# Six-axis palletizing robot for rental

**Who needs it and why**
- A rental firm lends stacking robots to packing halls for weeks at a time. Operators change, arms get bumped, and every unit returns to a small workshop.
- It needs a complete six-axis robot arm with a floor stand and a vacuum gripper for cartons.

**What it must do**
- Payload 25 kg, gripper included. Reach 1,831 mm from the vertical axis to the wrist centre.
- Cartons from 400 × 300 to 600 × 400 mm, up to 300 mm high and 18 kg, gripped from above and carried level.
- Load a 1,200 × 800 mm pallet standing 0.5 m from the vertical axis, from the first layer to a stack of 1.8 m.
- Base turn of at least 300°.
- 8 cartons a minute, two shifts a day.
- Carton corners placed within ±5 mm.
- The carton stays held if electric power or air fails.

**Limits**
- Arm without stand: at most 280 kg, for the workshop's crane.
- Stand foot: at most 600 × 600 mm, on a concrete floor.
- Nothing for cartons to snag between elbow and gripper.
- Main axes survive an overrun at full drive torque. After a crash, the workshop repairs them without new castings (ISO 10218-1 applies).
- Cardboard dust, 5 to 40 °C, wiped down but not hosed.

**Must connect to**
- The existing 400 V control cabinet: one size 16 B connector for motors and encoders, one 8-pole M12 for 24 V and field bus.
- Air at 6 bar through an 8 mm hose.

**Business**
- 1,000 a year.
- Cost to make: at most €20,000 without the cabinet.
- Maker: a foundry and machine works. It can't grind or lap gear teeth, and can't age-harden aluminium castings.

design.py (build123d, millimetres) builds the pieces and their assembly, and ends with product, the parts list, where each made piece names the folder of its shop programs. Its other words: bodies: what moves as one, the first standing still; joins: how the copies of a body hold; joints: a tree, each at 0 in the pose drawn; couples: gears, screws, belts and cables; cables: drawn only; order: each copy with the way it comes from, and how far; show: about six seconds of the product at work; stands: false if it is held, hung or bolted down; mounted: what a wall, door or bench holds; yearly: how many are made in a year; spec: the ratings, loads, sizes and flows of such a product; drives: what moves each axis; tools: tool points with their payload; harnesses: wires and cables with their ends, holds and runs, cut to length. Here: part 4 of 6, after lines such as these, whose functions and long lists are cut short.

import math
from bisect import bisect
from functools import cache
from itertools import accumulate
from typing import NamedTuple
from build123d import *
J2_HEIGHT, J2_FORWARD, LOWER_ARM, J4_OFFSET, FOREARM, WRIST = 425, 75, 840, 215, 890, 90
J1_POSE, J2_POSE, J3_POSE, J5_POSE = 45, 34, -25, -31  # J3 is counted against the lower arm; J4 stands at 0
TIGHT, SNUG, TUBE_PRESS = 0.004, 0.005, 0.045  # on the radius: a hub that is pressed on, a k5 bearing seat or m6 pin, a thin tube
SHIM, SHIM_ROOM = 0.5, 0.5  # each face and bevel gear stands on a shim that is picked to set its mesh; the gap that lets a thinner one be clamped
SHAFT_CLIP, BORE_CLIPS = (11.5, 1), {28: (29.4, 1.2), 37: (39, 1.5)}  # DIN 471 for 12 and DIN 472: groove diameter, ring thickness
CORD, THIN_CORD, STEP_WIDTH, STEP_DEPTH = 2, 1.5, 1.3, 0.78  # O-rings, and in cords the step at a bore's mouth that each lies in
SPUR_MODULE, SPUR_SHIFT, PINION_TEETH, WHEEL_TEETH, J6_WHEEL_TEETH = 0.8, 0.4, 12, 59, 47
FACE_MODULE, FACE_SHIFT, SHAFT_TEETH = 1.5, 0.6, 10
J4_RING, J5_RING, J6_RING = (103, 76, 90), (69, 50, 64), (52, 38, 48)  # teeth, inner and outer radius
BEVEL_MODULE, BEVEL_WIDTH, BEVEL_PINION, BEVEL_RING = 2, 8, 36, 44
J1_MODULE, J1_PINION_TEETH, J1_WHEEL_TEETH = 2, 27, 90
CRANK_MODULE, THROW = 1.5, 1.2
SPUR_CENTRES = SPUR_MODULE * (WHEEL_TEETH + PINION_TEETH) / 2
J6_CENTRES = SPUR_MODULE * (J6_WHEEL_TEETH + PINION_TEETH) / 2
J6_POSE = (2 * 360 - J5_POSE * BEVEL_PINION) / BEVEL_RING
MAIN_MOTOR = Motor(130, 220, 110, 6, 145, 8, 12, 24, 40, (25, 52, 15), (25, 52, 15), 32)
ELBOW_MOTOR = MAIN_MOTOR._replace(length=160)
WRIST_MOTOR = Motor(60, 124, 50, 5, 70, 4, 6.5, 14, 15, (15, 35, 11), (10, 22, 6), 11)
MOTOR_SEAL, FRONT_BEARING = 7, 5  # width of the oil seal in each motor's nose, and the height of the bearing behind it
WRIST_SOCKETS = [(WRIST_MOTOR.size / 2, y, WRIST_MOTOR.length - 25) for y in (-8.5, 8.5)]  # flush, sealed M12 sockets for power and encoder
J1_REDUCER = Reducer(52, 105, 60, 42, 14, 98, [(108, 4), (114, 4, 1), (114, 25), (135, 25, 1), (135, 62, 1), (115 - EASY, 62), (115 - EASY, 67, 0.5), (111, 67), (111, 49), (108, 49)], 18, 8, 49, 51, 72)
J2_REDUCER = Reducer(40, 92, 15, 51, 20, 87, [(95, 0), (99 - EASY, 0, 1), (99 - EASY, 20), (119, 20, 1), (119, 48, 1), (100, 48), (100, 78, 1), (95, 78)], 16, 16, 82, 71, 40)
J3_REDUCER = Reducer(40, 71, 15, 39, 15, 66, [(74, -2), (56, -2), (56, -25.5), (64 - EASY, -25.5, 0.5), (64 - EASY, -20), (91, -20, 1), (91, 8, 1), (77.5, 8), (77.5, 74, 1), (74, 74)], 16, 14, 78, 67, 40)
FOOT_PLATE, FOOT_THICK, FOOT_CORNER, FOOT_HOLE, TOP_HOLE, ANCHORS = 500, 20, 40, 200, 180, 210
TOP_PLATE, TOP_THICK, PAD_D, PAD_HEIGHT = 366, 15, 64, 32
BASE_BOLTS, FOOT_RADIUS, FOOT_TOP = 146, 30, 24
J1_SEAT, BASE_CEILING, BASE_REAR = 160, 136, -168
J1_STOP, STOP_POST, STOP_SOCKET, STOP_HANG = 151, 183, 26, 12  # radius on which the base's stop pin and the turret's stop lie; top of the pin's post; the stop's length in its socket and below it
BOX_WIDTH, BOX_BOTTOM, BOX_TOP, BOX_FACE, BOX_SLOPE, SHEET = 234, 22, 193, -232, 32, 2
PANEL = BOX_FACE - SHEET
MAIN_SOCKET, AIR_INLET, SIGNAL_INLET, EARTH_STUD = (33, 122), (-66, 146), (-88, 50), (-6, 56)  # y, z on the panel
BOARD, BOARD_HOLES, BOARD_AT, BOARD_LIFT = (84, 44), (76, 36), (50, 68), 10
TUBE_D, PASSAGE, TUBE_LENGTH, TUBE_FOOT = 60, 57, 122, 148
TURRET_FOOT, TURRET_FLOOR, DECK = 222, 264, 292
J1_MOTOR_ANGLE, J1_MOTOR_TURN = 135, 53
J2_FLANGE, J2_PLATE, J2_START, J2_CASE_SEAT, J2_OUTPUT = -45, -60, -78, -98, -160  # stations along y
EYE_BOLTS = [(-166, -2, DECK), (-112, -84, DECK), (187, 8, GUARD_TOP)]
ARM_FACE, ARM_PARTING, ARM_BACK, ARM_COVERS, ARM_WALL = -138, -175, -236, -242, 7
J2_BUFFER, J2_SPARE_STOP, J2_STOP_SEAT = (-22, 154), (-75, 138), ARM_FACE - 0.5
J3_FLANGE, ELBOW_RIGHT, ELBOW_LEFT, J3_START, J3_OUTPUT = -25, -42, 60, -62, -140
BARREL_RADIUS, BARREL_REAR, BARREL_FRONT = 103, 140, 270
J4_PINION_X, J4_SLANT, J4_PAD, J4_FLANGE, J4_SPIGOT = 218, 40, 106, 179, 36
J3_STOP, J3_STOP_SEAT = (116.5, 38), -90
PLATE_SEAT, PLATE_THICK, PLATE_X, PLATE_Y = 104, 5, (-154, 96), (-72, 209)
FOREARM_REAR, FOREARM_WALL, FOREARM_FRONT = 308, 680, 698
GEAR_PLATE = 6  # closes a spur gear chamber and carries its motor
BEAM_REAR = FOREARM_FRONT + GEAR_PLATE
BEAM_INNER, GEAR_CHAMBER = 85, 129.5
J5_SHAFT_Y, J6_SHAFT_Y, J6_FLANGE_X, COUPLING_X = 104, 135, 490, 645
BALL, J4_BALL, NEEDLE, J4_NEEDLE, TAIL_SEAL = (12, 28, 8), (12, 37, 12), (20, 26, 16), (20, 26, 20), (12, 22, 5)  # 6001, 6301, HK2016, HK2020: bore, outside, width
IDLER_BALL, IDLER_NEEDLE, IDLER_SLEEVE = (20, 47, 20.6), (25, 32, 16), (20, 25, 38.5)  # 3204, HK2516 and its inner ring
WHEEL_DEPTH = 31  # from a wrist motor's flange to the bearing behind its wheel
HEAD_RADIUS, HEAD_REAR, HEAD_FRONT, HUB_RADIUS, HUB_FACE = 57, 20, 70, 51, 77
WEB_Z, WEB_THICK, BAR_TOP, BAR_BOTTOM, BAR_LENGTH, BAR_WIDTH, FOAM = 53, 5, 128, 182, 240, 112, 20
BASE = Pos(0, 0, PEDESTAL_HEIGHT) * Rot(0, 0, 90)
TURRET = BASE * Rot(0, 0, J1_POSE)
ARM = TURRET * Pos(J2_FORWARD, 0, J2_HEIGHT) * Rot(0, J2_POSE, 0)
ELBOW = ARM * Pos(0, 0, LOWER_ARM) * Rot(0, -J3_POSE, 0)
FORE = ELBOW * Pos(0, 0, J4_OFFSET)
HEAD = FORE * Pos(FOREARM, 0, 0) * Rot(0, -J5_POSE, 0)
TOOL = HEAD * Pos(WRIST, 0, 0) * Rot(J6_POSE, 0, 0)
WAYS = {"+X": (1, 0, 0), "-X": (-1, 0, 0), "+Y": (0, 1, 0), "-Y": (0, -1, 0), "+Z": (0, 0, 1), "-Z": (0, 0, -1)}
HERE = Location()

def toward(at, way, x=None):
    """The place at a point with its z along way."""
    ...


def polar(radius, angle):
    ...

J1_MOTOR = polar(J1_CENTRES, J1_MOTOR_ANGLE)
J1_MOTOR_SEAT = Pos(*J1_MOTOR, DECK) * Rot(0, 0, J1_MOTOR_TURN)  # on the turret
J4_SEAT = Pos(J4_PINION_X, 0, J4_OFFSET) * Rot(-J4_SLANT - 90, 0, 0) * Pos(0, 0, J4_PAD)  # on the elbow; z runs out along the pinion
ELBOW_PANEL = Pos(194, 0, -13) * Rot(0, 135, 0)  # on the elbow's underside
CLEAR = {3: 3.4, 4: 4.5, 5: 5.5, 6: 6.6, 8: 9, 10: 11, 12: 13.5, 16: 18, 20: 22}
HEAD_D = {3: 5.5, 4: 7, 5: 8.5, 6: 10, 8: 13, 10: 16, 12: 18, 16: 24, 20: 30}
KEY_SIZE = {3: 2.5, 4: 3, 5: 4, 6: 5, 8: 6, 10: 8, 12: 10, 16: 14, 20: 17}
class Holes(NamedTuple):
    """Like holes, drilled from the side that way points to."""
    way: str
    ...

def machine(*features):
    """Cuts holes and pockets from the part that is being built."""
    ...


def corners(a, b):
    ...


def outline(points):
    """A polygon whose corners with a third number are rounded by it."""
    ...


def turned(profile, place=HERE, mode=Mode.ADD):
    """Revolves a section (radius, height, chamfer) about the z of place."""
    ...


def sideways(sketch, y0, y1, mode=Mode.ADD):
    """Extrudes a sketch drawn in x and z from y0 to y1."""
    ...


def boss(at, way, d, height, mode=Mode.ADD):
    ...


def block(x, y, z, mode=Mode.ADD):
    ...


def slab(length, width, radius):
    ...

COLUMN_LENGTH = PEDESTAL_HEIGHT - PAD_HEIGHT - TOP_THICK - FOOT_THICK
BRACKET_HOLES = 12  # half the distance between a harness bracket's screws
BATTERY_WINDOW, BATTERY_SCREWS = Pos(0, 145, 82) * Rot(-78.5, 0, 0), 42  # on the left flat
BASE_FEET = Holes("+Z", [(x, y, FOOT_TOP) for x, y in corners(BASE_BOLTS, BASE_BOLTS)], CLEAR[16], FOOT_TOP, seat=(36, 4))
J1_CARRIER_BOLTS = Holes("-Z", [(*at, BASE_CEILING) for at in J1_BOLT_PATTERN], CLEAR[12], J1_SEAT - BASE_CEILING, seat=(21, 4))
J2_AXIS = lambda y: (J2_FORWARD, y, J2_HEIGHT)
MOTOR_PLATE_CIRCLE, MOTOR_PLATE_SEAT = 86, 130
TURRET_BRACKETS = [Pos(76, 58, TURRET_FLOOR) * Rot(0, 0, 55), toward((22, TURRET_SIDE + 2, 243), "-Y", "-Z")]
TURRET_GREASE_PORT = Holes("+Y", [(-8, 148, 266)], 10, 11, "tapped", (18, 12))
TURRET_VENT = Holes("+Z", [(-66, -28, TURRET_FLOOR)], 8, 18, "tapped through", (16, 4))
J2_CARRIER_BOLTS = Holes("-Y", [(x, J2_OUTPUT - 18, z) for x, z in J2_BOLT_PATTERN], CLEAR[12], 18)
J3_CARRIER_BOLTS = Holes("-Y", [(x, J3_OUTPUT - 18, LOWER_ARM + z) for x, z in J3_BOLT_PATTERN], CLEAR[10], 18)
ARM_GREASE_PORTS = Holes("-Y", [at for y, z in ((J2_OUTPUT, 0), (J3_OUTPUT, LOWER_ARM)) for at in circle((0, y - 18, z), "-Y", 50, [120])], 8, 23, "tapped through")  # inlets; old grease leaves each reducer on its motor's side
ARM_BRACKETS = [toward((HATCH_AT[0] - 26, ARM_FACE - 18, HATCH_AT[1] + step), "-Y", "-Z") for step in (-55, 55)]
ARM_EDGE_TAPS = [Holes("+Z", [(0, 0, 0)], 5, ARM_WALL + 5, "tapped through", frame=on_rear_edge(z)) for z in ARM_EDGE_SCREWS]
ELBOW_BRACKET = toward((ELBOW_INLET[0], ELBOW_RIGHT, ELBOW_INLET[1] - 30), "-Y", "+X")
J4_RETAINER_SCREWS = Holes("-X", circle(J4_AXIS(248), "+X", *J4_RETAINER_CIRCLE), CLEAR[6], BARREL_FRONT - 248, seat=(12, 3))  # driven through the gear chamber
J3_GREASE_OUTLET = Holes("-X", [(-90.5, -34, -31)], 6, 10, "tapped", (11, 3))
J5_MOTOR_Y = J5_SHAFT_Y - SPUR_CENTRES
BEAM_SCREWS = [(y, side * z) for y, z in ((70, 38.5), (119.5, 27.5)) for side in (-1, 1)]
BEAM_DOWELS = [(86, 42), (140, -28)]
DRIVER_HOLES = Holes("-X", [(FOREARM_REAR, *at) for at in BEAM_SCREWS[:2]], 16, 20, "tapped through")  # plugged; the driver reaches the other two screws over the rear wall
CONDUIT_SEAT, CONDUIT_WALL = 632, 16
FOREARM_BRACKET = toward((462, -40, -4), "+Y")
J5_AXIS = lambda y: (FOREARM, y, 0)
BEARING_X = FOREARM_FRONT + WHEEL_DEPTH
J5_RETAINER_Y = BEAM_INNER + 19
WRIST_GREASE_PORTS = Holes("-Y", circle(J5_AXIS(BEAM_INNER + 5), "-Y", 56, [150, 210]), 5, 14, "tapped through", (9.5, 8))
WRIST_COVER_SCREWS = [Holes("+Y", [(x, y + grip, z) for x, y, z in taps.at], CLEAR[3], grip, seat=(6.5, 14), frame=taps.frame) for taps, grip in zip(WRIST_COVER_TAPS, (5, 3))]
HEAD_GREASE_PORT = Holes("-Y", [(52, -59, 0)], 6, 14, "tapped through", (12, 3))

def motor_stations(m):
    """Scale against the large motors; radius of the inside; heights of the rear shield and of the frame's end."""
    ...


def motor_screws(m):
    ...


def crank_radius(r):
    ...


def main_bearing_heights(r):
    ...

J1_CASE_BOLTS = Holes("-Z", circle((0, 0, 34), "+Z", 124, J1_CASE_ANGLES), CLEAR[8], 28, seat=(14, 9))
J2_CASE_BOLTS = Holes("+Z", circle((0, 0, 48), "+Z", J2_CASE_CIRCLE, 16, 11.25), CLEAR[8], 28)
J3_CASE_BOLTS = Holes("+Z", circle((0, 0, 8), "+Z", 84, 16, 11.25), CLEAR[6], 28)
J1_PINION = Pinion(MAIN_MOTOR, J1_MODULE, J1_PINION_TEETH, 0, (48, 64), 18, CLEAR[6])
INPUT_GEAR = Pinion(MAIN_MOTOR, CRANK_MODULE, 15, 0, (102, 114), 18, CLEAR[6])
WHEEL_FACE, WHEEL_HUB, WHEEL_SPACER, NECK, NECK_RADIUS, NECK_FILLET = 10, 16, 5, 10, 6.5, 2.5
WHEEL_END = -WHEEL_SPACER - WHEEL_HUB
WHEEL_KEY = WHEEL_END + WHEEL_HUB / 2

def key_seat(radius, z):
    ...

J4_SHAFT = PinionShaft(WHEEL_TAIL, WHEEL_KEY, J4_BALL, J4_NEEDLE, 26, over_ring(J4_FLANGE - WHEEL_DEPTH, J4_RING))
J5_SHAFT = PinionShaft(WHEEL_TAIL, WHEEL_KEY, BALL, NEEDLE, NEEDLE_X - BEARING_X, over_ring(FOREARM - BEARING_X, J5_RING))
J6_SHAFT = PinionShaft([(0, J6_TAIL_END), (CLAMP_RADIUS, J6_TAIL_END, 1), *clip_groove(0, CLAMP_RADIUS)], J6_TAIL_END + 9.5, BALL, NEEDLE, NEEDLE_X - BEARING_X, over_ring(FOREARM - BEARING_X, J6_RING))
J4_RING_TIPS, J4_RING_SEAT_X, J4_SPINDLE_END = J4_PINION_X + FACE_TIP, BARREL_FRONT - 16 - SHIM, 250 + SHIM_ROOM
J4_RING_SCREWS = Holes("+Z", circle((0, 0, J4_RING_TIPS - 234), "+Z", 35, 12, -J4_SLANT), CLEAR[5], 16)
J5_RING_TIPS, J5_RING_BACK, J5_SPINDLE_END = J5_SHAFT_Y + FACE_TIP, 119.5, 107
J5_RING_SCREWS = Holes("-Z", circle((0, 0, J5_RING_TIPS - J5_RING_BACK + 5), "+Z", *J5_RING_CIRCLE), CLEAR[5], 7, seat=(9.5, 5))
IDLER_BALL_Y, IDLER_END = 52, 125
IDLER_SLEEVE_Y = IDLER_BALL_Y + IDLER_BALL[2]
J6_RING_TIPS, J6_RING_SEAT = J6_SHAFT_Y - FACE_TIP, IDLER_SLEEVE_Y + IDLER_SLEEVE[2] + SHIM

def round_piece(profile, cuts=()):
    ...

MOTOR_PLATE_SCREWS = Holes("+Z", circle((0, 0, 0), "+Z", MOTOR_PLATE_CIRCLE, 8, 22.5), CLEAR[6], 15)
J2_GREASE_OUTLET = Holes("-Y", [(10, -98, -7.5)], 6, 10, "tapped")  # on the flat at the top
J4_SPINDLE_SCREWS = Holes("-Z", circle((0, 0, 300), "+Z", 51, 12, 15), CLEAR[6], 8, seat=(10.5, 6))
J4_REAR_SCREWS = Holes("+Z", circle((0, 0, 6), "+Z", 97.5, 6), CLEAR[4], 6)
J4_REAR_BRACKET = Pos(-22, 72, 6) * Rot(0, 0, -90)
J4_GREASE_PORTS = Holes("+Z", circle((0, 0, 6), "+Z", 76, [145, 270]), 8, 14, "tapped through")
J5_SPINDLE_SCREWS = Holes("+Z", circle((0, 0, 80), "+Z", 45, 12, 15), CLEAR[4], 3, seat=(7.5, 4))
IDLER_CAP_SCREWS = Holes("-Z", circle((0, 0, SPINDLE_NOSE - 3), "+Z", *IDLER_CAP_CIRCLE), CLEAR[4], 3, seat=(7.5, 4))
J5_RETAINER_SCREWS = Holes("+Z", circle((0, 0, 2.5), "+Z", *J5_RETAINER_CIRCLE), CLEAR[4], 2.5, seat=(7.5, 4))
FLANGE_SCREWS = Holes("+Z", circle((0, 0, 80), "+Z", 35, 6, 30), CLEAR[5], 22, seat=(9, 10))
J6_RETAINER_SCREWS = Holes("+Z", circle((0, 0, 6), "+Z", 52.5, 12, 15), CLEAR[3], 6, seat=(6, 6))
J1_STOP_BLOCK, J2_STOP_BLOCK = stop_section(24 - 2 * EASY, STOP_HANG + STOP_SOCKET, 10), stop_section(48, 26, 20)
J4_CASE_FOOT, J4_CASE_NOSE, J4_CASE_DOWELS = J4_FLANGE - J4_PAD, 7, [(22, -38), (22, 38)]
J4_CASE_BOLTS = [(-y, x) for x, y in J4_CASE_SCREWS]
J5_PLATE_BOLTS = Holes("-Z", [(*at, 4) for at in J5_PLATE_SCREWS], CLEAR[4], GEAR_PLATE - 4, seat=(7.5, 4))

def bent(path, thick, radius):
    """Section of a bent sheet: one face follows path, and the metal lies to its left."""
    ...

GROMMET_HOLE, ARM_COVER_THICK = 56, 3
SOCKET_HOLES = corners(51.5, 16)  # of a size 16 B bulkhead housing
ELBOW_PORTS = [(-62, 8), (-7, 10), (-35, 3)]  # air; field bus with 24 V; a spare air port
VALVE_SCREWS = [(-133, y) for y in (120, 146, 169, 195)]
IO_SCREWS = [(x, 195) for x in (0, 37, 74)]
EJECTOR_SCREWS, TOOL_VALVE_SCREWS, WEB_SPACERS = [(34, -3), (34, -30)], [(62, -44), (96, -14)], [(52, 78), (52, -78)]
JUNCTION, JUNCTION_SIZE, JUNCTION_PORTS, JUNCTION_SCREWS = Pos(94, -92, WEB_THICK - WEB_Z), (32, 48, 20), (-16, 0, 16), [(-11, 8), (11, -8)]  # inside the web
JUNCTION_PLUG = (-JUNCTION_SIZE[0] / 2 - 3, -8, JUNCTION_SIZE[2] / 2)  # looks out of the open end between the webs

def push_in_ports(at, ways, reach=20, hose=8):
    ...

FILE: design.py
def make_tool_junction():
    width, length, height = JUNCTION_SIZE
    with BuildPart() as junction:
        extrude(slab(width, length, 3), height)
        boss(JUNCTION_PLUG, "+X", 12, 3)
        for y in JUNCTION_PORTS:
            boss((0, y, height), "+Z", 8, 2)
        machine(Holes("+Z", [(*at, height) for at in JUNCTION_SCREWS], CLEAR[4], height))
    return junction.part


def make_vacuum_switch():
    return round_piece([(2, -6), (5, -6, 0.5), (5, 0), (8, 0), (8, 34, 1), (0, 34), (0, 4), (2, 4)])


def make_ejector():
    with BuildPart() as ejector:
        block((-4, 41), (-60, 20), (-WEB_Z - 22, -WEB_Z))
        chamfer(ejector.edges(), 1)
        block((-4, 41), (-23, -11), (-WEB_Z - 2, -WEB_Z), Mode.SUBTRACT)  # between its feet
        boss((16, -60, -WEB_Z - 11), "+Y", 12, 10, Mode.SUBTRACT)
        boss((8, 20, -WEB_Z - 11), "+Y", 16, 28)
        push_in_ports((8, 39, -WEB_Z - 11), ["+X"], 26)
        turned([(2.5, 0), (8.5, 0), (8.5, 15), (4, 15), (4, 26, 0.5), (2.5, 26)], toward((41, -14, -WEB_Z - 11), "+X"))  # its air stem plugs into the valve
        machine(Holes("-Z", [(x, y, -WEB_Z - 20) for x, y in EJECTOR_SCREWS], CLEAR[4], 20, seat=(8, 2)))
    return ejector.part


def make_silencer():
    return round_piece([(4, -8), (6, -8), (6, 0), (10.5, 0, 1), (9.5, 80), (8.5, 81), (9.5, 82), (9.5, 96, 1), (7, 96), (7, 4), (4, 4)])


def make_tool_valve():
    with BuildPart() as valve:
        block((57, 101), (-50, -8), (-WEB_Z - 22, -WEB_Z))
        chamfer(valve.edges(), 1)
        for x in (66, 88):
            turned([(0, 0), (9.5, 0), (9.5, 14, 1), (5, 14), (5, 20), (7, 20), (7, 42), (4, 48), (0, 48)], toward((x, -50, -WEB_Z - 11), "-Y"))
        push_in_ports((72, -8, -WEB_Z - 11), ["+Y"], 34, 6)
        boss((57, -14, -WEB_Z - 11), "+X", 8, 11, Mode.SUBTRACT)
        block((101, 114), (-38, -22), (-WEB_Z - 20, -WEB_Z - 4))
        machine(Holes("-Z", [(x, y, -WEB_Z - 20) for x, y in TOOL_VALVE_SCREWS], CLEAR[4], 20, seat=(7.5, 2)))
    return valve.part


# ================================================================ other bought parts
@cache
def make_cap_screw(d, length):
    with BuildPart() as screw:
        turned([(0, -length), (d / 2, -length, min(0.12 * d, 0.6)), (d / 2, 0), (HEAD_D[d] / 2, 0), (HEAD_D[d] / 2, d, 0.1 * d), (0, d)])
        with BuildSketch(Plane.XY.offset(d)):
            RegularPolygon(KEY_SIZE[d] / 2, 6, major_radius=False)
        extrude(amount=-0.55 * d, mode=Mode.SUBTRACT)
    return screw.part


def make_hexagon(flats, height, bore):
    """A nut or a tapped spacer."""
    with BuildPart() as nut:
        with BuildSketch():
            RegularPolygon(flats / 2, 6, major_radius=False)
            Circle(bore / 2, mode=Mode.SUBTRACT)
        extrude(amount=height)
    return nut.part


def make_eye_bolt():
    with BuildPart() as eye:
        turned([(0, -17), (5, -17, 0.6), (5, 0), (12.5, 0), (12.5, 3), (8, 8), (0, 8)])
        with Locations(toward((0, 0, 22.5), "+X")):
            Torus(17.5, 4.9)
    return eye.part


def make_ring(bore, d, thick):
    """A washer, or a ring of a small ball bearing."""
    return round_piece([(bore / 2, 0), (d / 2, 0), (d / 2, thick), (bore / 2, thick)])


def make_dowel(d, length):
    return round_piece([(0, 0), (d / 2 + SNUG, 0, 0.1 * d), (d / 2 + SNUG, length, 0.1 * d), (0, length)])


def make_clinch_nut():
    return round_piece([(2, -0.9), (2.7, -0.9), (2.7, 0), (3.95, 0), (3.95, 2), (2, 2)])


def make_outer_ring(d, outer, width):
    pitch, groove = (d + outer) / 4 + 0.1, min(width, (outer - d) / 2) / 4
    land = pitch + 0.3
    return round_piece([(land, 0), (outer / 2, 0, 0.3), (outer / 2, width, 0.3), (land, width), (pitch, width / 2 + groove), (pitch + groove, width / 2), (pitch, width / 2 - groove)])


def make_inner_ring(d, outer, width):  # its balls or rollers are drawn as a ridge
    pitch, ridge = (d + outer) / 4, min(width, (outer - d) / 2) / 4
    land = pitch - 0.3
    return round_piece([(d / 2, 0, 0.3), (land, 0), (pitch, width / 2 - ridge), (pitch + ridge, width / 2), (pitch, width / 2 + ridge), (land, width), (d / 2, width, 0.3)])


def make_diamond_pin():
    """Relieved along x, toward the round dowel."""
    with BuildPart() as pin:
        turned([(0, 0), (3.012, 0, 0.5), (3.012, 9), (2.995, 9), (2.995, 20, 0.5), (0, 20)])
        for side in (-1, 1):
            extrude(Pos(0, 0, 9) * outline([(0.2 * side, -4), (2.5 * side, 0), (0.2 * side, 4), (4 * side, 4), (4 * side, -4)]), 11, mode=Mode.SUBTRACT)
    return pin.part


def make_needle_bearing(d, outer, width):
    return round_piece([(d / 2 + 0.02, 0, 0.3), (outer / 2, 0, 0.5), (outer / 2, width, 0.5), (d / 2 + 0.02, width, 0.3)])


def make_circlip(groove, thick, width, lug):
    """As it sits on its groove's floor; width and lug are negative for a bore."""
    floor, eyes = groove / 2, [polar(groove / 2 + 0.55 * lug, side * math.degrees(2 * abs(lug) / (groove + lug))) for side in (-1, 1)]
    with BuildPart() as ring:
        with BuildSketch():
            with Locations((-0.2 * width, 0) if width > 0 else (0, 0)):
                Circle(floor + max(0.8 * width, 0))
            with Locations((-0.2 * width, 0) if width < 0 else (0, 0)):
                Circle(floor + min(0.8 * width, 0), mode=Mode.SUBTRACT)
            Polygon((0, 0), *[(2 * x, 2 * y) for x, y in eyes], align=None, mode=Mode.SUBTRACT)
            with Locations(*eyes):
                Circle(0.5 * abs(lug))
                Circle(0.23 * abs(lug), mode=Mode.SUBTRACT)
        extrude(amount=thick)
    return ring.part


def make_set_screw(d, length):
    with BuildPart() as screw:
        turned([(0, -length), (d / 2, -length, 0.6), (d / 2, 0), (0, 0)])
        with BuildSketch():
            RegularPolygon(d / 4, 6, major_radius=False)
        extrude(amount=-0.39 * d, mode=Mode.SUBTRACT)
    return screw.part


def make_shaft_seal(d, outer, width):
    """The air side lies on z = 0; the lip is drawn as it sits on the shaft, the rubber rim 0.2 over its bore as it comes."""
    section = [(0.93, 0), (1, 0.1), (1, 1), (0.74, 1), (0.74, 0.28), (0.35, 0.28), (0.35, 0.95), (0.23, 0.95), (0, 0.72), (0.2, 0.28), (0.22, 0)]
    return round_piece([(d / 2 + a * (outer + 0.2 - d) / 2, b * width) for a, b in section])


def make_o_ring(bore, cord):
    with BuildPart() as ring:
        Torus((bore + cord) / 2, cord / 2)
    return ring.part


def make_tube_bushing():
    """Pushed onto a tube that ends at z = 0; the harness slides on its round lip."""
    r = TUBE_D / 2
    return round_piece([(r - 3, 0), (r - 0.05, 0), (r - 0.05, -5, 0.5), (r + 3, -5), (r + 3, 4, -2.9), (r - 3, 4, -2.9)])


MOUNT_HEIGHT = 5


def make_tie_mount():
    with BuildPart() as mount:
        extrude(slab(13, 13, 2), 1.5)
        extrude(slab(9, 5, 1), MOUNT_HEIGHT)
        block((-2.5, 2.5), (-3, 3), (1.5, 3.5), Mode.SUBTRACT)
    return mount.part


def make_grommet():
    r = GROMMET_HOLE / 2
    return round_piece([(r - 4, -3, 1.5), (r + 4, -3, 1), (r + 4, 0), (r, 0), (r, 3), (r + 4, 3), (r + 4, 6, 1), (r - 4, 6, 1.5)])


HOOD, INSERT, HOOD_SEAT, HOOD_TOP, GLANDS = (94, 45), (83, 34), 27, 95, (-18, 18)  # size 16 B
LEVER_PIVOT, HOOD_PIN, LEVER_SHEET = (23, 13), (27, 35), 1.5  # x, z


def make_main_socket():
    with BuildPart() as socket:
        extrude(slab(116, HOOD[1] + 1, 4), 5)
        extrude(slab(*HOOD, 5), HOOD_SEAT)
        extrude(Pos(0, 0, -10) * slab(*INSERT, 2), HOOD_SEAT + 18)
        for x, y in corners(LEVER_PIVOT[0], HOOD[1] / 2):  # headed studs for the levers
            turned([(0, 0), (3.5, 0), (3.5, 2.2), (5, 2.2), (5, 5, 1), (0, 5)], toward((x, y, LEVER_PIVOT[1]), "+Y" if y > 0 else "-Y"))
        machine(Holes("+Z", [(*at, 5) for at in SOCKET_HOLES], CLEAR[4], 5))
    return socket.part


def make_locking_lever():
    """A bail of bent sheet, which snaps onto the socket's studs and hooks over the hood's pins."""
    half, reach = HOOD[1] / 2 + 0.4 + LEVER_SHEET, HOOD[0] / 2 + 6
    with BuildSketch() as cheek:
        add(outline([(19, 6.5, 2), (30, 6.5, 5), (37, 20, 6), (reach + 1, 20), (reach + 1, 30), (38, 30, 4), (33, 42, 5), (19, 42, 3)]))
        for at, d, throat in ((LEVER_PIVOT, 7.1, 6.7), (HOOD_PIN, 5, 4.7)):
            with Locations(at):
                Circle(d / 2, mode=Mode.SUBTRACT)
                Rectangle(12, throat, align=(Align.MAX, Align.CENTER), mode=Mode.SUBTRACT)
    with BuildPart() as lever:
        extrude(bent([(15, -half), (reach, -half), (reach, half), (15, half)], LEVER_SHEET, 5), 45)
        sideways(cheek.sketch, -half, half, Mode.INTERSECT)
        sideways(bent([(reach + 1.5, 17), (reach, 19), (reach, 21)], LEVER_SHEET, LEVER_SHEET), -16, 16)  # thumb lip
    return lever.part


def make_main_plug():
    with BuildPart() as hood:
        loft([Pos(0, 0, z) * slab(length, HOOD[1], 5) for z, length in ((HOOD_SEAT, HOOD[0]), (42, HOOD[0]), (HOOD_TOP, 77))], ruled=True)
        fillet(hood.edges().group_by(Axis.Z)[-1], 2)
        for side, x in zip((-1, 1), GLANDS):
            boss((side * HOOD_PIN[0], -HOOD[1] / 2 - 3, HOOD_PIN[1]), "+Y", 5, HOOD[1] + 6)
            boss((x, 0, HOOD_TOP), "-Z", 25, 10, Mode.SUBTRACT)
        extrude(Pos(0, 0, HOOD_SEAT) * slab(*INSERT, 2), 8, mode=Mode.SUBTRACT)
    return hood.part


def make_cable_gland():
    # Drawn solid, without the cable that it grips
    with BuildPart() as gland:
        turned([(0, -8), (12.5, -8), (12.5, 0), (14, 0), (14, 24, 3), (0, 24)])
        for z, height in ((0, 5), (9, 10)):
            with BuildSketch(Plane.XY.offset(z)):
                RegularPolygon(15, 6, major_radius=False)
            extrude(amount=height)
    return gland.part


def make_bulkhead(bore, front=14):
    """A socket or air union for a 16.5 hole, on the panel's face at z = 0."""
    with BuildPart() as union:
        with BuildSketch():
            RegularPolygon(10, 6, major_radius=False)
        extrude(amount=6)
        turned([(0, -14), (8, -14, 0.5), (8, front, 1), (0, front)])
        if bore:
            Hole(2.5)
            boss((0, 0, front), "-Z", bore, 9, Mode.SUBTRACT)
    return union.part


def make_battery_case():
    with BuildPart() as case:
        extrude(slab(70, 70, 8), 14)
        fillet(case.edges().group_by(Axis.Z)[-1], 3)
        extrude(slab(2 * BATTERY_SCREWS + 12, 20, 6), 3)
        extrude(slab(58, 58, 14), -42)  # holds the cells
        machine(Holes("+Z", [(side * BATTERY_SCREWS, 0, 3) for side in (-1, 1)], CLEAR[4], 3))
    return case.part


IO_PORTS, IO_PORT_Y, IO_HEIGHT = [-10, 11, 32, 53, 74], 180, 36
IO_WINDOWS, IO_SEAMS = (-15, 19, 31, 51, 66), (0.5, 42.5, 59)
VALVE_X, VALVE_INLET = VALVE_SCREWS[0][0], (186, 17)  # y, z of its mouth


def make_io_block():
    with BuildPart() as module:
        extrude(Plane.YZ.offset(-24) * outline([(160, 0), (209, 0), (209, IO_HEIGHT - 6), (203, IO_HEIGHT), (160, IO_HEIGHT)]), 110)
        fillet(module.edges().group_by(Axis.X)[0] + module.edges().group_by(Axis.X)[-1], 1.5)
        for x in IO_SEAMS:
            block((x - 0.5, x + 0.5), (208, 210), (0, IO_HEIGHT), Mode.SUBTRACT)
        for x in IO_WINDOWS:  # the latches of its slices
            block((x - 4, x + 4), (201, 210), (7, 15), Mode.SUBTRACT)
        for x in IO_PORTS:  # a socket and its signal window
            turned([(0, 0), (8, 0), (8, 2, 0.5), (6, 2), (6, 4), (0, 4)], Pos(x, IO_PORT_Y, IO_HEIGHT))
            block((x - 5, x + 5), (198, 210), (IO_HEIGHT - 4, IO_HEIGHT), Mode.SUBTRACT)
        for at in IO_SCREWS:
            boss((*at, 0), "+Z", 4, 10, Mode.SUBTRACT)
    return module.part


def make_supply_valve():
    with BuildPart() as valve:
        block((VALVE_X - 14, VALVE_X + 14), (104, 160), (0, 30))
        chamfer(valve.edges(), 1.5)
        block((VALVE_X - 11, VALVE_X + 11), (70, 104), (3, 27))  # coil
        block((VALVE_X - 9, VALVE_X + 9), (158, 200), (0, 7))  # foot
        boss((VALVE_X, *VALVE_INLET), "-Y", 13, 27)
        for at in VALVE_SCREWS:
            boss((*at, 0), "+Z", 4, 9, Mode.SUBTRACT)
    return valve.part


# ================================================================ where each copy sits, what carries it, and when it goes in
# Screws go in with thread lock, dry only on ABS; it also seals the grease plugs and the holes that are tapped through into grease or vacuum.
# Flange sealant closes the faces that have no O-ring: reducers' carriers, ring gears' hubs, gear cases, wrist and forearm covers, the bar's end plates
PLACES, BODIES, JOINS, JOINTS, COUPLES, DRIVES = {}, {"base": []}, [], [], [], []


def xyz(place, *point):
    return [round(v, 4) for v in (place * Pos(*point)).position]


def heading(place, way="+Z"):
    return [round(v, 8) for v in (place * Pos(*WAYS.get(way, way))).position - place.position]


def fit(piece, body, places, way="+Z", travel=60, join=None):
    """Places copies of a piece on a body, and gives the step that brings them in from way (in their own frame)."""
    places, placed = places if isinstance(places, list) else [places], PLACES.setdefault(piece, [])
    names = [f"{piece}-{len(placed) + k + 1}" for k in range(len(places))]
    placed += places
    BODIES.setdefault(body, []).extend(names)
    if join:
        JOINS.extend([name, last(join[1]), join[0]] for name in names)
    return {"put": names, "from": heading(places[0], way), "travel": travel}


def then(step, frame, *moves):
    """A step whose way out goes on by further straight moves."""
    return {"put": step["put"], "path": [[v * step["travel"] for v in step["from"]], *(heading(frame, move) for move in moves)]}


def last(piece):
    return f"{piece}-{len(PLACES[piece])}"


def together(*steps):
    return {**steps[0], "put": [name for step in steps for name in step["put"]]}


def group(name, steps, place, way, travel):
    """Steps that are built aside, and the step that brings the group in."""
    return [{"group": name, "steps": steps}, {"put": [f"@{name}"], "from": heading(place, way), "travel": travel}]


def screws(d, length, body, frame, holes, travel=None):
    places = holes.places() if isinstance(holes, Holes) else holes
    return fit(f"Screw M{d}x{length}", body, [frame * place for place in places], travel=travel or length + 2)


def o_ring(bore, body, mouth, cord=CORD):
    """An O-ring in its step; mouth lies on the face that squeezes it."""
    return fit(f"O-ring {bore}x{cord}", body, mouth * Pos(0, 0, -STEP_DEPTH * cord / 2), travel=20)


def bearing(name, place, way, housing, shaft, travel=40):
    """Both rings; housing and shaft are the body of each, and the piece that it is pressed on (None if it is clamped)."""
    step = together(fit(f"{name} outer ring", housing[0], place, way, travel), fit(f"{name} inner ring", shaft[0], place))
    JOINS.extend([ring, seat, "press"] for ring, (_, seat) in zip(step["put"], (housing, shaft)) if seat)
    return step


def hinge(name, on, place, way="+Z", moves=None, **more):
    JOINTS.append({"name": name, "type": "hinge", "on": on, "moves": moves or name, "at": xyz(place), "axis": heading(place, way), **more})


def follows(name, on, place, way, drive, ratio, between, **more):
    hinge(name, on, place, way)
    COUPLES.append({"follows": name, "drive": drive, "ratio": ratio, "between": between, **more})


def servo(kind, m, axis, body, seat, shaft, rear_bearing=None):
    """A motor as it is bought; shaft is its seat, turned to where the key points."""
    rear = f"{kind} motor bearing" if m.rear_bearing == m.bearing else f"{kind} motor rear bearing"
    return together(fit(f"{kind} motor frame", body, seat), fit(f"{kind} motor rotor", f"{axis} rotor", shaft),
                    *[fit(f"{kind} motor {part}", body, seat) for part in ("stator", "brake", "encoder")],
                    fit(f"{kind} motor seal", body, seat * toward((0, 0, MOTOR_SEAL - 3), "-Z"), join=("press", f"{kind} motor frame")),
                    fit(f"{kind} motor bearing", body, seat * Pos(0, 0, FRONT_BEARING)), fit(rear, rear_bearing or body, seat * Pos(0, 0, motor_stations(m)[2])))


def large_servo(kind, m, axis, body, seat, shaft, pinion, p, bolt):
    """A motor of the main axes with its pinion, screwed on."""
    nose = shaft * Rot(180, 0, 0)
    steps = [servo(kind, m, axis, body, seat, shaft), fit(pinion, f"{axis} rotor", nose), screws(6, bolt, f"{axis} rotor", nose, [Pos(0, 0, p.span[1] - 7)], bolt + 10)]
    return [o_ring(m.spigot, body, seat), *group(f"{axis} motor", steps, seat, "+Z", 220), screws(8, 25, body, seat, [Pos(at) for at in motor_screws(m)])]


def wrist_servo(axis, body, seat, turn=0, length=12, rear_bearing=None):
    shaft = seat * Rot(0, 0, turn)
    steps = [servo("Wrist", WRIST_MOTOR, axis, body, seat, shaft, rear_bearing), fit("Wrist pinion", f"{axis} rotor", shaft * Rot(180, 0, 0), join=("glue", "Wrist motor rotor"))]
    return [*group(f"{axis} motor", steps, seat, "+Z", 60), screws(4, length, body, seat, [Pos(at) for at in motor_screws(WRIST_MOTOR)])]


def wrist_plugs(axis, body, travel=7):
    return together(*(fit(f"Wrist {kind} plug", body, place, travel=travel) for kind, place in WRIST_PLUGS[axis].items()))


def reducer(axis, r, case, carrier, sun):
    """A reducer as it is bought; case and carrier are the body and the place of each, sun the input gear's hinge, copy and sense."""
    body, place = carrier
    steps = [fit(f"{axis} reducer case", *case), fit(f"{axis} reducer carrier", *carrier), fit(f"{axis} main bearing", case[0], [place * Pos(0, 0, z) for z in main_bearing_heights(r)])]
    cranks = [place * Pos(*polar(crank_radius(r), 120 * k)) for k in range(3)]
    for k, crank in enumerate(cranks, 1):
        steps.append(fit(f"{axis} crankshaft", f"{axis} crank {k}", crank))
        follows(f"{axis} crank {k}", body, crank, "+Z", sun[0], sun[2] * r.pins / reduction(r), [last(f"{axis} crankshaft"), sun[1]])
    for k, side in enumerate((1, -1), 1):
        offset = Pos(0, side * THROW, r.rear + k + (k - 0.5) * r.disc)
        steps.append(fit(f"{axis} cycloidal disc", f"{axis} disc {k}", place * offset * Rot(180 * (k - 1), 0, 0)))
        follows(f"{axis} disc {k}", f"{axis} crank 1", cranks[0] * offset, "+Z", f"{axis} crank 1", -1, [last(f"{axis} cycloidal disc"), f"{axis} crankshaft-1"], unit=True)
        JOINTS[-1]["range"] = sorted(r.pins * (AXES[axis][5] - limit) for limit in AXES[axis][4])  # it has no stop of its own: this is as far as the axis turns it
    return together(*steps)


def reduction(r):
    return 1 + r.pins * r.planet / r.sun


def located_shaft(name, body, place, housing, ball=BALL, ring_body=None, travel=190, span=0):
    """A shaft goes in with its ball bearing, whose outer ring a circlip then keeps against the seat's shoulder; span is the way to a second one."""
    steps = [fit(name, body, place), bearing("Shaft bearing" if ball == BALL else "J4 shaft bearing", place, "-Z", (housing[0], last(housing[1])), (ring_body, None) if ring_body else (body, f"{name}-1"), 110)]
    if span:
        steps.append(bearing("Shaft bearing", place * Pos(0, 0, span), "+Z", (housing[0], last(housing[1])), (body, f"{name}-1"), 110))
    if ring_body:
        steps.append(fit("Circlip 12", body, place * Pos(0, 0, -SHAFT_CLIP[1]), "-Z", 100, ("snap", name)))
    return [*group(name, steps, place, "-Z", travel), fit(f"Circlip {ball[1]}", housing[0], place * Pos(0, 0, -BORE_CLIPS[ball[1]][1]), "-Z", 100, ("snap", housing[1]))]


def wheel(piece, shaft, body, place):
    return [fit("Wheel spacer", body, place * Pos(0, 0, -WHEEL_SPACER), "-Z", 40), then(fit("Key 4x14", body, place * key_seat(BALL[0] / 2, WHEEL_KEY).places()[0], travel=5), place, (0, 0, -40)),
            fit(piece, body, place * Pos(0, 0, WHEEL_END), "-Z", 100, ("press", shaft)), fit("Circlip 12", body, place * Pos(0, 0, WHEEL_END - SHAFT_CLIP[1]), "-Z", 20, ("snap", shaft))]


def dowel_pair(body, face, points, housing):
    """A round and a diamond pin, 9 deep in a face."""
    turn = math.degrees(math.atan2(points[1][1] - points[0][1], points[1][0] - points[0][0]))
    return [fit(pin, body, face * Pos(*at, -9) * Rot(0, 0, turn), travel=25, join=("press", housing)) for pin, at in zip(("Dowel 6x20", "Diamond pin"), points)]


def bracket(body, place, way="+Z", travel=90, length=10):
    return [fit("Harness bracket", body, place, way, travel), screws(5, length, body, place, [toward((side * BRACKET_HOLES, 0, SHEET * (way == "+Z")), way) for side in (-1, 1)], travel)]


def stop(piece, section, body, place, d, length):
    return [fit(piece, body, place, travel=30), screws(d, length, body, place, [Pos(0, 0, section[-1][1])], length + d + 2)]


def stop_pin(body, place, housing):
    return [fit("Stop pin", body, place, join=("press", housing)), fit("Stop buffer", body, place, join=("press", "Stop pin"))]


def bulkhead(piece, body, place):
    return [fit(piece, body, place, travel=20), fit("Panel nut", body, place * Pos(0, 0, -SHEET - 4), "-Z", 20)]


J1_GEARS = Pos(0, 0, J1_SEAT)
J2_GEARS, J3_GEARS = ARM * toward((0, J2_START, 0), "-Y"), ARM * toward((0, J3_START, LOWER_ARM), "-Y")
J2_CASE, J3_CASE = TURRET * toward(J2_AXIS(J2_START), "-Y"), ELBOW * toward((0, J3_START, 0), "-Y")
J2_PLATE_SEAT = TURRET * toward(J2_AXIS(J2_FLANGE), "+Y")
J1_SERVO, J2_SERVO, J3_SERVO = TURRET * J1_MOTOR_SEAT, J2_PLATE_SEAT * Rot(0, 0, 45), ELBOW * toward((0, J3_FLANGE, 0), "+Y")
J1_ROTOR, J2_ROTOR, J3_ROTOR = TURRET * Pos(*J1_MOTOR, DECK) * Rot(0, 0, J1_MOTOR_ANGLE), ARM * toward((0, J2_FLANGE, 0), "+Y"), ARM * toward((0, J3_FLANGE, LOWER_ARM), "+Y")
ALONG_J4 = lambda x=0, way="+X": FORE * toward((x, 0, 0), way)
ALONG_J5 = lambda y=0, way="+Y": FORE * toward(J5_AXIS(y), way, "-X")
ALONG_J6 = lambda x=0, way="+X", turn=0: HEAD * Rot(turn, 0, 0) * toward((x, 0, 0), way)

J4_CASE, J6_CASE = ELBOW * J4_SEAT * Pos(0, 0, J4_CASE_FOOT) * Rot(0, 0, -90), FORE * toward((J6_FLANGE_X, J6_SHAFT_Y, 0), "-X", "-Y")
J4_SERVO, J5_SERVO, J6_SERVO = J4_CASE * Pos(SPUR_CENTRES, 0), FORE * toward((FOREARM_FRONT, J5_MOTOR_Y, 0), "-X", "-Y"), J6_CASE * Pos(J6_CENTRES, 0)
WRIST_PLUGS = {axis: {kind: seat * toward(at, "+X") * Rot(0, 0, turn) for kind, at in zip(("power", "encoder"), WRIST_SOCKETS)} for axis, seat, turn in (("J4", J4_SERVO, 0), ("J5", J5_SERVO, 180), ("J6", J6_SERVO, 0))}
J4_PINION_SEAT = ELBOW * J4_SEAT * toward((0, 0, J4_CASE_FOOT - WHEEL_DEPTH), "-Z")
J5_PINION_SEAT, J6_PINION_SEAT = FORE * toward((BEARING_X, J5_SHAFT_Y, 0), "+X"), FORE * toward((BEARING_X, J6_SHAFT_Y, 0), "+X", "-Y")
J6_DRIVE = FORE * toward((J6_FLANGE_X + WHEEL_DEPTH, J6_SHAFT_Y, 0), "+X", "-Y")
J4_RING_SEAT, J5_RING_SEAT, J5_HUB = ALONG_J4(J4_RING_TIPS, "-X") * Rot(0, 0, J4_SLANT), ALONG_J5(J5_RING_TIPS, "-Y"), HEAD * toward((0, 0, 0), "+Y")
BOX, ON_PANEL = BASE * toward((BOX_FACE, 0, 0), "+X"), lambda at: BASE * toward((PANEL, *at), "-X")
AIR_ELBOW = ON_PANEL(AIR_INLET) * Pos(0, 0, 14) * Rot(0, 0, -12)
BOARD_SEAT, BATTERY_SEAT = BOX * Pos(*BOARD_AT, BOARD_LIFT), BASE * BATTERY_WINDOW
ON_PLATE, ON_ELBOW_PANEL = ELBOW * Pos(0, 0, PLATE_SEAT + PLATE_THICK), ELBOW * ELBOW_PANEL * Pos(0, 0, SHEET)
AIR_OUTLET = ON_ELBOW_PANEL * Pos(*ELBOW_PORTS[0], 14)
SIDES = {"left": TOOL, "right": TOOL * Rot(180, 0, 0)}

# Axis: link before, link after, place, way, range, angle as drawn, rated and peak N m, degrees a second.
# Ratios are 124.7, 137, 105, 50.6, 33.9 and 24.9; J1 and J3 are rated as their reducers, J2 as its motor with 85% through the reducer.
# The ranges are the bare robot's: toward the ends of J5 the gripper can meet the forearm, and the cell's program keeps it out.
AXES = {"J1": ("base", "turret", BASE, "+Z", (-170, 170), J1_POSE, 980, 2450, 210), "J2": ("turret", "arm", ARM, "+Y", (-100, 160), J2_POSE, 1400, 4000, 210),
        "J3": ("arm", "elbow", ELBOW, "-Y", (-80, 203), J3_POSE, 600, 1500, 265), "J4": ("elbow", "forearm", FORE, "+X", (-200, 200), 0, 110, 260, 420),
        "J5": ("forearm", "head", HEAD, "-Y", (-140, 140), J5_POSE, 75, 170, 420), "J6": ("head", "flange", TOOL, "+X", (-270, 270), J6_POSE, 40, 95, 720)}
for axis, (before, after, place, way, limits, pose, *_) in AXES.items():
    hinge(axis, before, place, way, after, range=[round(limit - pose, 1) for limit in limits])


def pedestal_steps():
    return [fit("Pedestal foot", "base", HERE), fit("Pedestal column", "base", Pos(0, 0, FOOT_THICK), join=("weld", "Pedestal foot")),
            fit("Pedestal top", "base", Pos(0, 0, FOOT_THICK + COLUMN_LENGTH), join=("weld", "Pedestal column")),
            fit("Pedestal pad", "base", [BASE * Pos(x, y, -PAD_HEIGHT) for x, y in corners(BASE_BOLTS, BASE_BOLTS)], join=("weld", "Pedestal top"))]


def j1_steps():
    """The turret lies on its back while reducer and base go on."""
    follows("J1 centre gear", "turret", BASE, "+Z", "J1", -reduction(J1_REDUCER), ["J1 centre gear-1", "J1 crankshaft-1"], unit=True)
    follows("J1 rotor", "turret", J1_ROTOR, "+Z", "J1 centre gear", -J1_WHEEL_TEETH / J1_PINION_TEETH, ["J1 pinion-1", "J1 centre gear-1"])
    return [*group("J1", [
        fit("Turret", "turret", TURRET),
        bearing("J1 gear bearing", BASE * Pos(0, 0, 245), "-Z", ("turret", "Turret-1"), ("J1 centre gear", "J1 centre gear-1")),
        o_ring(230, "turret", TURRET * toward((0, 0, TURRET_FOOT), "-Z")),
        together(fit("J1 centre gear", "J1 centre gear", BASE * J1_GEARS, "-Z"), bearing("J1 carrier bearing", BASE * J1_GEARS * Pos(0, 0, J1_REDUCER.height - 10), "-Z", ("base", None), ("J1 centre gear", None)),
                 reducer("J1", J1_REDUCER, ("turret", TURRET * J1_GEARS), ("base", BASE * J1_GEARS), ("J1 centre gear", "J1 centre gear-1", -1))),
        screws(8, 40, "turret", TURRET * J1_GEARS, J1_CASE_BOLTS, 60),
        *stop("J1 stop", J1_STOP_BLOCK, "turret", TURRET * toward((-J1_STOP, 0, TURRET_FOOT + STOP_SOCKET), "-Z"), 10, 40),
        *group("base", [fit("Base", "base", BASE), fit("Cable tube", "base", BASE * Pos(0, 0, TUBE_FOOT), join=("press", "Base")),
                        *stop_pin("base", BASE * Pos(J1_STOP, 0, STOP_POST), "Base")], BASE, "-Z", 130),
        screws(12, 40, "base", BASE, J1_CARRIER_BOLTS),
        fit("Seal 60x80", "turret", BASE * toward((0, 0, TURRET_FLOOR), "-Z"), "-Z", 40, ("press", "Turret")),
        fit("Tube bushing", "base", BASE * Pos(0, 0, TUBE_FOOT + TUBE_LENGTH), travel=30, join=("press", "Cable tube"))], BASE, "+Z", 100),
        *[then(step, BASE, (x, y, 0)) for x, y, z in BASE_FEET.at for step in (fit("Washer M16", "base", BASE * Pos(x, y, z)), screws(16, 50, "base", BASE, [Pos(x, y, z + 3)]))],
        screws(10, 10, "turret", TURRET, TURRET_GREASE_PORT, 25), screws(8, 12, "turret", TURRET, TURRET_VENT, 40), fit("Eye bolt", "turret", [TURRET * Pos(at) for at in EYE_BOLTS]),
        *[step for place in TURRET_BRACKETS for step in bracket("turret", TURRET * place)]]


def j2_steps():
    follows("J2 rotor", "turret", J2_ROTOR, "+Z", "J2", reduction(J2_REDUCER), ["Input gear-1", "J2 crankshaft-1"])
    return [o_ring(MOTOR_PLATE_SEAT, "turret", TURRET * toward(J2_AXIS(J2_PLATE), "+Y")), fit("J2 motor plate", "turret", J2_PLATE_SEAT), screws(6, 30, "turret", J2_PLATE_SEAT, MOTOR_PLATE_SCREWS),
            screws(6, 8, "turret", J2_PLATE_SEAT, J2_GREASE_OUTLET), o_ring(198, "turret", TURRET * toward(J2_AXIS(J2_CASE_SEAT), "-Y")),
            reducer("J2", J2_REDUCER, ("turret", J2_CASE), ("arm", J2_GEARS), ("J2 rotor", "Input gear-1", 1)), screws(8, 40, "turret", J2_CASE, J2_CASE_BOLTS),
            *large_servo("Main", MAIN_MOTOR, "J1", "turret", J1_SERVO, J1_ROTOR, "J1 pinion", J1_PINION, 30),
            *large_servo("Main", MAIN_MOTOR, "J2", "turret", J2_SERVO, J2_ROTOR, "Input gear", INPUT_GEAR, 80),
            *group("lower arm", [fit("Lower arm", "arm", ARM), *stop("J2 stop", J2_STOP_BLOCK, "arm", ARM * toward((J2_BUFFER[0], J2_STOP_SEAT, J2_BUFFER[1]), "+Y"), 20, 30),
                                 *[fit(seal, "arm", ARM * toward(at, "-Y"), "-Z", 30, ("press", "Lower arm")) for seal, at in (("Seal 200x215", (0, ARM_FACE - 2, 0)), ("Seal 155x175", (0, -80, LOWER_ARM)))],
                                 screws(8, 12, "arm", ARM, ARM_GREASE_PORTS, 100), *[screws(5, 8, "arm", ARM, tap) for tap in ARM_EDGE_TAPS],
                                 *[step for place in ARM_BRACKETS for step in bracket("arm", ARM * place)]], ARM, "-Y", 80),
            screws(12, 40, "arm", ARM, J2_CARRIER_BOLTS)]


def j3_steps():
    follows("J3 rotor", "elbow", J3_ROTOR, "+Z", "J3", reduction(J3_REDUCER), ["Input gear-2", "J3 crankshaft-1"])
    return [*group("elbow", [fit("Elbow housing", "elbow", ELBOW), o_ring(128, "elbow", ELBOW * toward((0, ELBOW_RIGHT, 0), "-Y")),
                             reducer("J3", J3_REDUCER, ("elbow", J3_CASE), ("arm", J3_GEARS), ("J3 rotor", "Input gear-2", 1)), screws(6, 40, "elbow", J3_CASE, J3_CASE_BOLTS),
                             *stop_pin("elbow", ELBOW * toward((J3_STOP[0], J3_STOP_SEAT, J3_STOP[1]), "-Y"), "Elbow housing"),
                             screws(6, 8, "elbow", ELBOW, J3_GREASE_OUTLET, 20), *bracket("elbow", ELBOW * ELBOW_BRACKET)], ELBOW, "+Y", 100),
            screws(10, 40, "arm", ARM, J3_CARRIER_BOLTS),
            *large_servo("Elbow", ELBOW_MOTOR, "J3", "elbow", J3_SERVO, J3_ROTOR, "Input gear", INPUT_GEAR, 80)]


def j4_steps():
    follows("J4 pinion", "elbow", J4_PINION_SEAT, "+Z", "J4", J4_RING[0] / SHAFT_TEETH, ["J4 pinion shaft-1", "J4 ring gear-1"])
    follows("J4 rotor", "elbow", J4_SERVO, "+Z", "J4 pinion", WHEEL_TEETH / PINION_TEETH, ["Wrist pinion-1", "Spur wheel-1"])
    rear = ALONG_J4(BARREL_REAR, "-X")
    return [
        fit("Sealing ring", "elbow", [ELBOW * place for place in J4_RETAINER_SCREWS.places()], travel=130), screws(6, 35, "elbow", ELBOW, J4_RETAINER_SCREWS.places(1), 150),
        fit("Ring gear shim", "forearm", ALONG_J4(J4_RING_SEAT_X), "-Z", 130),
        fit("J4 ring gear", "forearm", J4_RING_SEAT, travel=130), screws(5, 25, "forearm", J4_RING_SEAT, J4_RING_SCREWS, 130),
        fit("Cable tube", "forearm", ALONG_J4(244 - TUBE_LENGTH), "-Z", 120, ("press", "J4 ring gear")),
        o_ring(184, "elbow", rear), fit("J4 rear cover", "elbow", rear), screws(4, 12, "elbow", rear, J4_REAR_SCREWS), screws(8, 12, "elbow", rear, J4_GREASE_PORTS),
        fit("Seal 60x80", "elbow", ALONG_J4(BARREL_REAR - 6), "-Z", join=("press", "J4 rear cover")), *bracket("elbow", rear * J4_REAR_BRACKET),
        fit("Tube bushing", "forearm", ALONG_J4(244 - TUBE_LENGTH, "-X"), travel=30, join=("press", "Cable tube")),
        o_ring(J4_SPIGOT, "elbow", ELBOW * J4_SEAT),
        *group("J4 drive", [fit("J4 gear case", "elbow", J4_CASE), fit("J4 needle bearing", "elbow", J4_PINION_SEAT * Pos(0, 0, J4_SHAFT.needle_at), "+Z", 40, ("press", "J4 gear case")),
                            *located_shaft("J4 pinion shaft", "J4 pinion", J4_PINION_SEAT, ("elbow", "J4 gear case"), J4_BALL), *wheel("Spur wheel", "J4 pinion shaft", "J4 pinion", J4_PINION_SEAT),
                            *dowel_pair("elbow", J4_CASE * Pos(0, 0, -GEAR_PLATE), J4_CASE_DOWELS, "J4 gear case")], J4_CASE, "+Z", 60),
        fit("J4 motor plate", "elbow", J4_CASE * Pos(0, 0, -GEAR_PLATE)), screws(5, 80, "elbow", J4_CASE, [Pos(at) for at in J4_CASE_BOLTS]), *wrist_servo("J4", "elbow", J4_SERVO, 270 / PINION_TEETH)]


def head_steps():
    idler = ALONG_J5(0, "-Y")
    return [fit("Wrist head", "head", HEAD), screws(6, 8, "head", HEAD, HEAD_GREASE_PORT, 20), fit("Seal 60x68", "head", ALONG_J6(HEAD_REAR), join=("press", "Wrist head")),
            o_ring(79, "head", J5_HUB * Pos(0, 0, HUB_FACE), THIN_CORD), o_ring(96, "head", ALONG_J6(HEAD_FRONT), THIN_CORD),
            *group("J5 spindle", [fit("J5 spindle", "head", J5_HUB),
                                  bearing("Idler bearing", ALONG_J5(IDLER_BALL_Y), "-Z", ("head", "J5 spindle-1"), ("J6 idler", None)),
                                  fit("Idler cap", "head", J5_HUB, "-Z"), screws(4, 12, "head", J5_HUB, IDLER_CAP_SCREWS, 25),
                                  fit("Idler needle bearing", "head", ALONG_J5(J5_SPINDLE_END - IDLER_NEEDLE[2]), join=("press", "J5 spindle")),
                                  *group("J6 bevel shaft", [fit("J6 bevel shaft", "J6 idler", idler), fit("Idler shim", "J6 idler", ALONG_J5(IDLER_BALL_Y - SHIM), travel=90)], idler, "+Z", 90),
                                  fit("Idler sleeve", "J6 idler", ALONG_J5(IDLER_SLEEVE_Y))], HEAD, "+Y", 60),
            screws(4, 12, "head", J5_HUB, J5_SPINDLE_SCREWS, 40),
            *group("flange", [fit("Tool flange", "flange", ALONG_J6(turn=J6_POSE)), bearing("J6 bearing", ALONG_J6(HEAD_FRONT - 8), "-Z", ("head", None), ("flange", None)),
                              fit("Ring gear shim", "flange", ALONG_J6(HEAD_FRONT - 8 - SHIM), "-Z"), fit("J6 bevel ring", "flange", ALONG_J6(0, "-X", J6_POSE)), screws(5, 30, "flange", ALONG_J6(turn=J6_POSE), FLANGE_SCREWS, 45),
                              fit("J6 sleeve", "flange", ALONG_J6(HEAD_REAR), "-Z", join=("press", "J6 bevel ring"))], HEAD, "+X", 70),
            fit("J6 retainer", "head", ALONG_J6(HEAD_FRONT)), screws(3, 12, "head", ALONG_J6(HEAD_FRONT), J6_RETAINER_SCREWS, 30),
            fit("Seal 85x95", "head", ALONG_J6(82, "-X"), "-Z", join=("press", "J6 retainer"))]


def wrist_steps():
    follows("J5 pinion", "forearm", J5_PINION_SEAT, "+Z", "J5", -J5_RING[0] / SHAFT_TEETH, ["J5 pinion shaft-1", "J5 ring gear-1"])
    follows("J5 rotor", "forearm", J5_SERVO, "+Z", "J5 pinion", WHEEL_TEETH / PINION_TEETH, ["Wrist pinion-2", "Spur wheel-2"])
    follows("J6 idler", "head", ALONG_J5(), "-Z", "J6", BEVEL_RING / BEVEL_PINION, ["J6 bevel shaft-1", "J6 bevel ring-1"])
    for share, on, drive in ((" with J5", "forearm", "J5"), ("", "{} with J5", "J6 idler")):
        follows(f"J6 pinion{share}", on.format("J6 pinion"), J6_PINION_SEAT, "+Z", drive, J6_RING[0] / SHAFT_TEETH, ["J6 pinion shaft-1", "J6 face gear-1"])
        follows(f"J6 rotor{share}", on.format("J6 rotor"), J6_SERVO, "+Z", f"J6 pinion{share}", J6_WHEEL_TEETH / PINION_TEETH, ["Wrist pinion-3", "J6 spur wheel-1"])
    plate = ALONG_J4(FOREARM_FRONT)
    wrist = group("wrist", [
        fit("Wrist beam", "forearm", FORE), bearing("J5 bearing", ALONG_J5(BEAM_INNER + 6), "+Z", ("forearm", None), ("head", None)),
        fit("J5 retainer", "forearm", ALONG_J5(J5_RETAINER_Y)), screws(4, 12, "forearm", ALONG_J5(J5_RETAINER_Y), J5_RETAINER_SCREWS, 30),
        fit("Seal 55x68", "forearm", ALONG_J5(BEAM_INNER), "-Z", join=("press", "Wrist beam")), screws(5, 10, "forearm", FORE, WRIST_GREASE_PORTS, 20),
        fit("Needle bearing", "forearm", [J5_PINION_SEAT * Pos(0, 0, J5_SHAFT.needle_at), J6_PINION_SEAT * Pos(0, 0, J6_SHAFT.needle_at)], "-Z", 140, ("press", "Wrist beam")),
        *group("head", head_steps(), FORE, "-Y", 60),
        fit("J5 shim", "head", ALONG_J5(J5_RETAINER_Y)), fit("J5 ring gear", "head", J5_RING_SEAT, "-Z"), screws(5, 16, "head", J5_RING_SEAT, J5_RING_SCREWS, 25),
        *located_shaft("J5 pinion shaft", "J5 pinion", J5_PINION_SEAT, ("forearm", "Wrist beam")),  # the J5 mesh is shimmed while the ring's screws lie open
        fit("Idler shim", "J6 idler", ALONG_J5(J6_RING_SEAT - SHIM)), fit("J6 face gear", "J6 idler", ALONG_J5(J6_RING_TIPS)),
        fit("Idler washer", "J6 idler", ALONG_J5(IDLER_END)), screws(8, 25, "J6 idler", HERE, [ALONG_J5(IDLER_END + 4)]),
        *located_shaft("J6 pinion shaft", "J6 pinion", J6_PINION_SEAT, ("forearm", "Wrist beam"), ring_body="J6 pinion with J5"), *wheel("Spur wheel", "J5 pinion shaft", "J5 pinion", J5_PINION_SEAT),
        *dowel_pair("forearm", ALONG_J4(BEAM_REAR, "-X"), [(y, -z) for y, z in BEAM_DOWELS], "Wrist beam"),
        *group("J5 motor plate", [fit("J5 motor plate", "forearm", plate), fit("Seal 12x22", "forearm", plate * Pos(J6_SHAFT_Y, 0, GEAR_PLATE - TAIL_SEAL[2]), join=("press", "J5 motor plate"))], plate, "-Z", 80),
        screws(4, 10, "forearm", plate, J5_PLATE_BOLTS, 20), *wrist_servo("J5", "forearm", J5_SERVO),
        then(fit("Key 4x14", "J6 pinion", J6_PINION_SEAT * J6_SHAFT.seat().places()[0], travel=8), FORE, (0, 0, 60)),
        fit("Wrist cover", "forearm", FORE, "+Y"), *[screws(3, holes.depth + 7, "forearm", FORE, holes, 30) for holes in WRIST_COVER_SCREWS]], FORE, "+X", 160)
    return [*wrist, screws(8, 40, "forearm", FORE, [toward((FOREARM_WALL, *at), "-X") for at in BEAM_SCREWS[:2]], 420),
            then(screws(8, 40, "forearm", FORE, [toward((FOREARM_WALL, *at), "-X") for at in BEAM_SCREWS[2:]], 300), FORE, (0, 60, 0)),
            fit("Access plug", "forearm", [FORE * place for place in DRIVER_HOLES.places()], travel=20)]


def forearm_steps():
    """The wrist joins the forearm on the bench, where a straight driver reaches its screws; the two then go into the elbow."""
    j4 = j4_steps()
    return [o_ring(120, "elbow", ALONG_J4(BARREL_FRONT)), *group("forearm", [
        fit("Forearm", "forearm", FORE), fit("Conduit bush", "forearm", ALONG_J4(CONDUIT_SEAT), travel=80, join=("snap", "Forearm")),
        *bracket("forearm", FORE * FOREARM_BRACKET, travel=220), *wrist_steps(), fit("J4 spindle", "forearm", ALONG_J4(), "-Z"), screws(6, 20, "forearm", ALONG_J4(), J4_SPINDLE_SCREWS, 70),
        *group("J4 retainer", [fit("J4 retainer", "elbow", ALONG_J4(BARREL_FRONT)), fit("Seal 90x110", "elbow", ALONG_J4(292, "-X"), "-Z", join=("press", "J4 retainer"))], FORE, "-X", 60),
        bearing("J4 bearing", ALONG_J4(BARREL_FRONT - 16), "-Z", ("elbow", None), ("forearm", None))], FORE, "+X", 60), *j4]
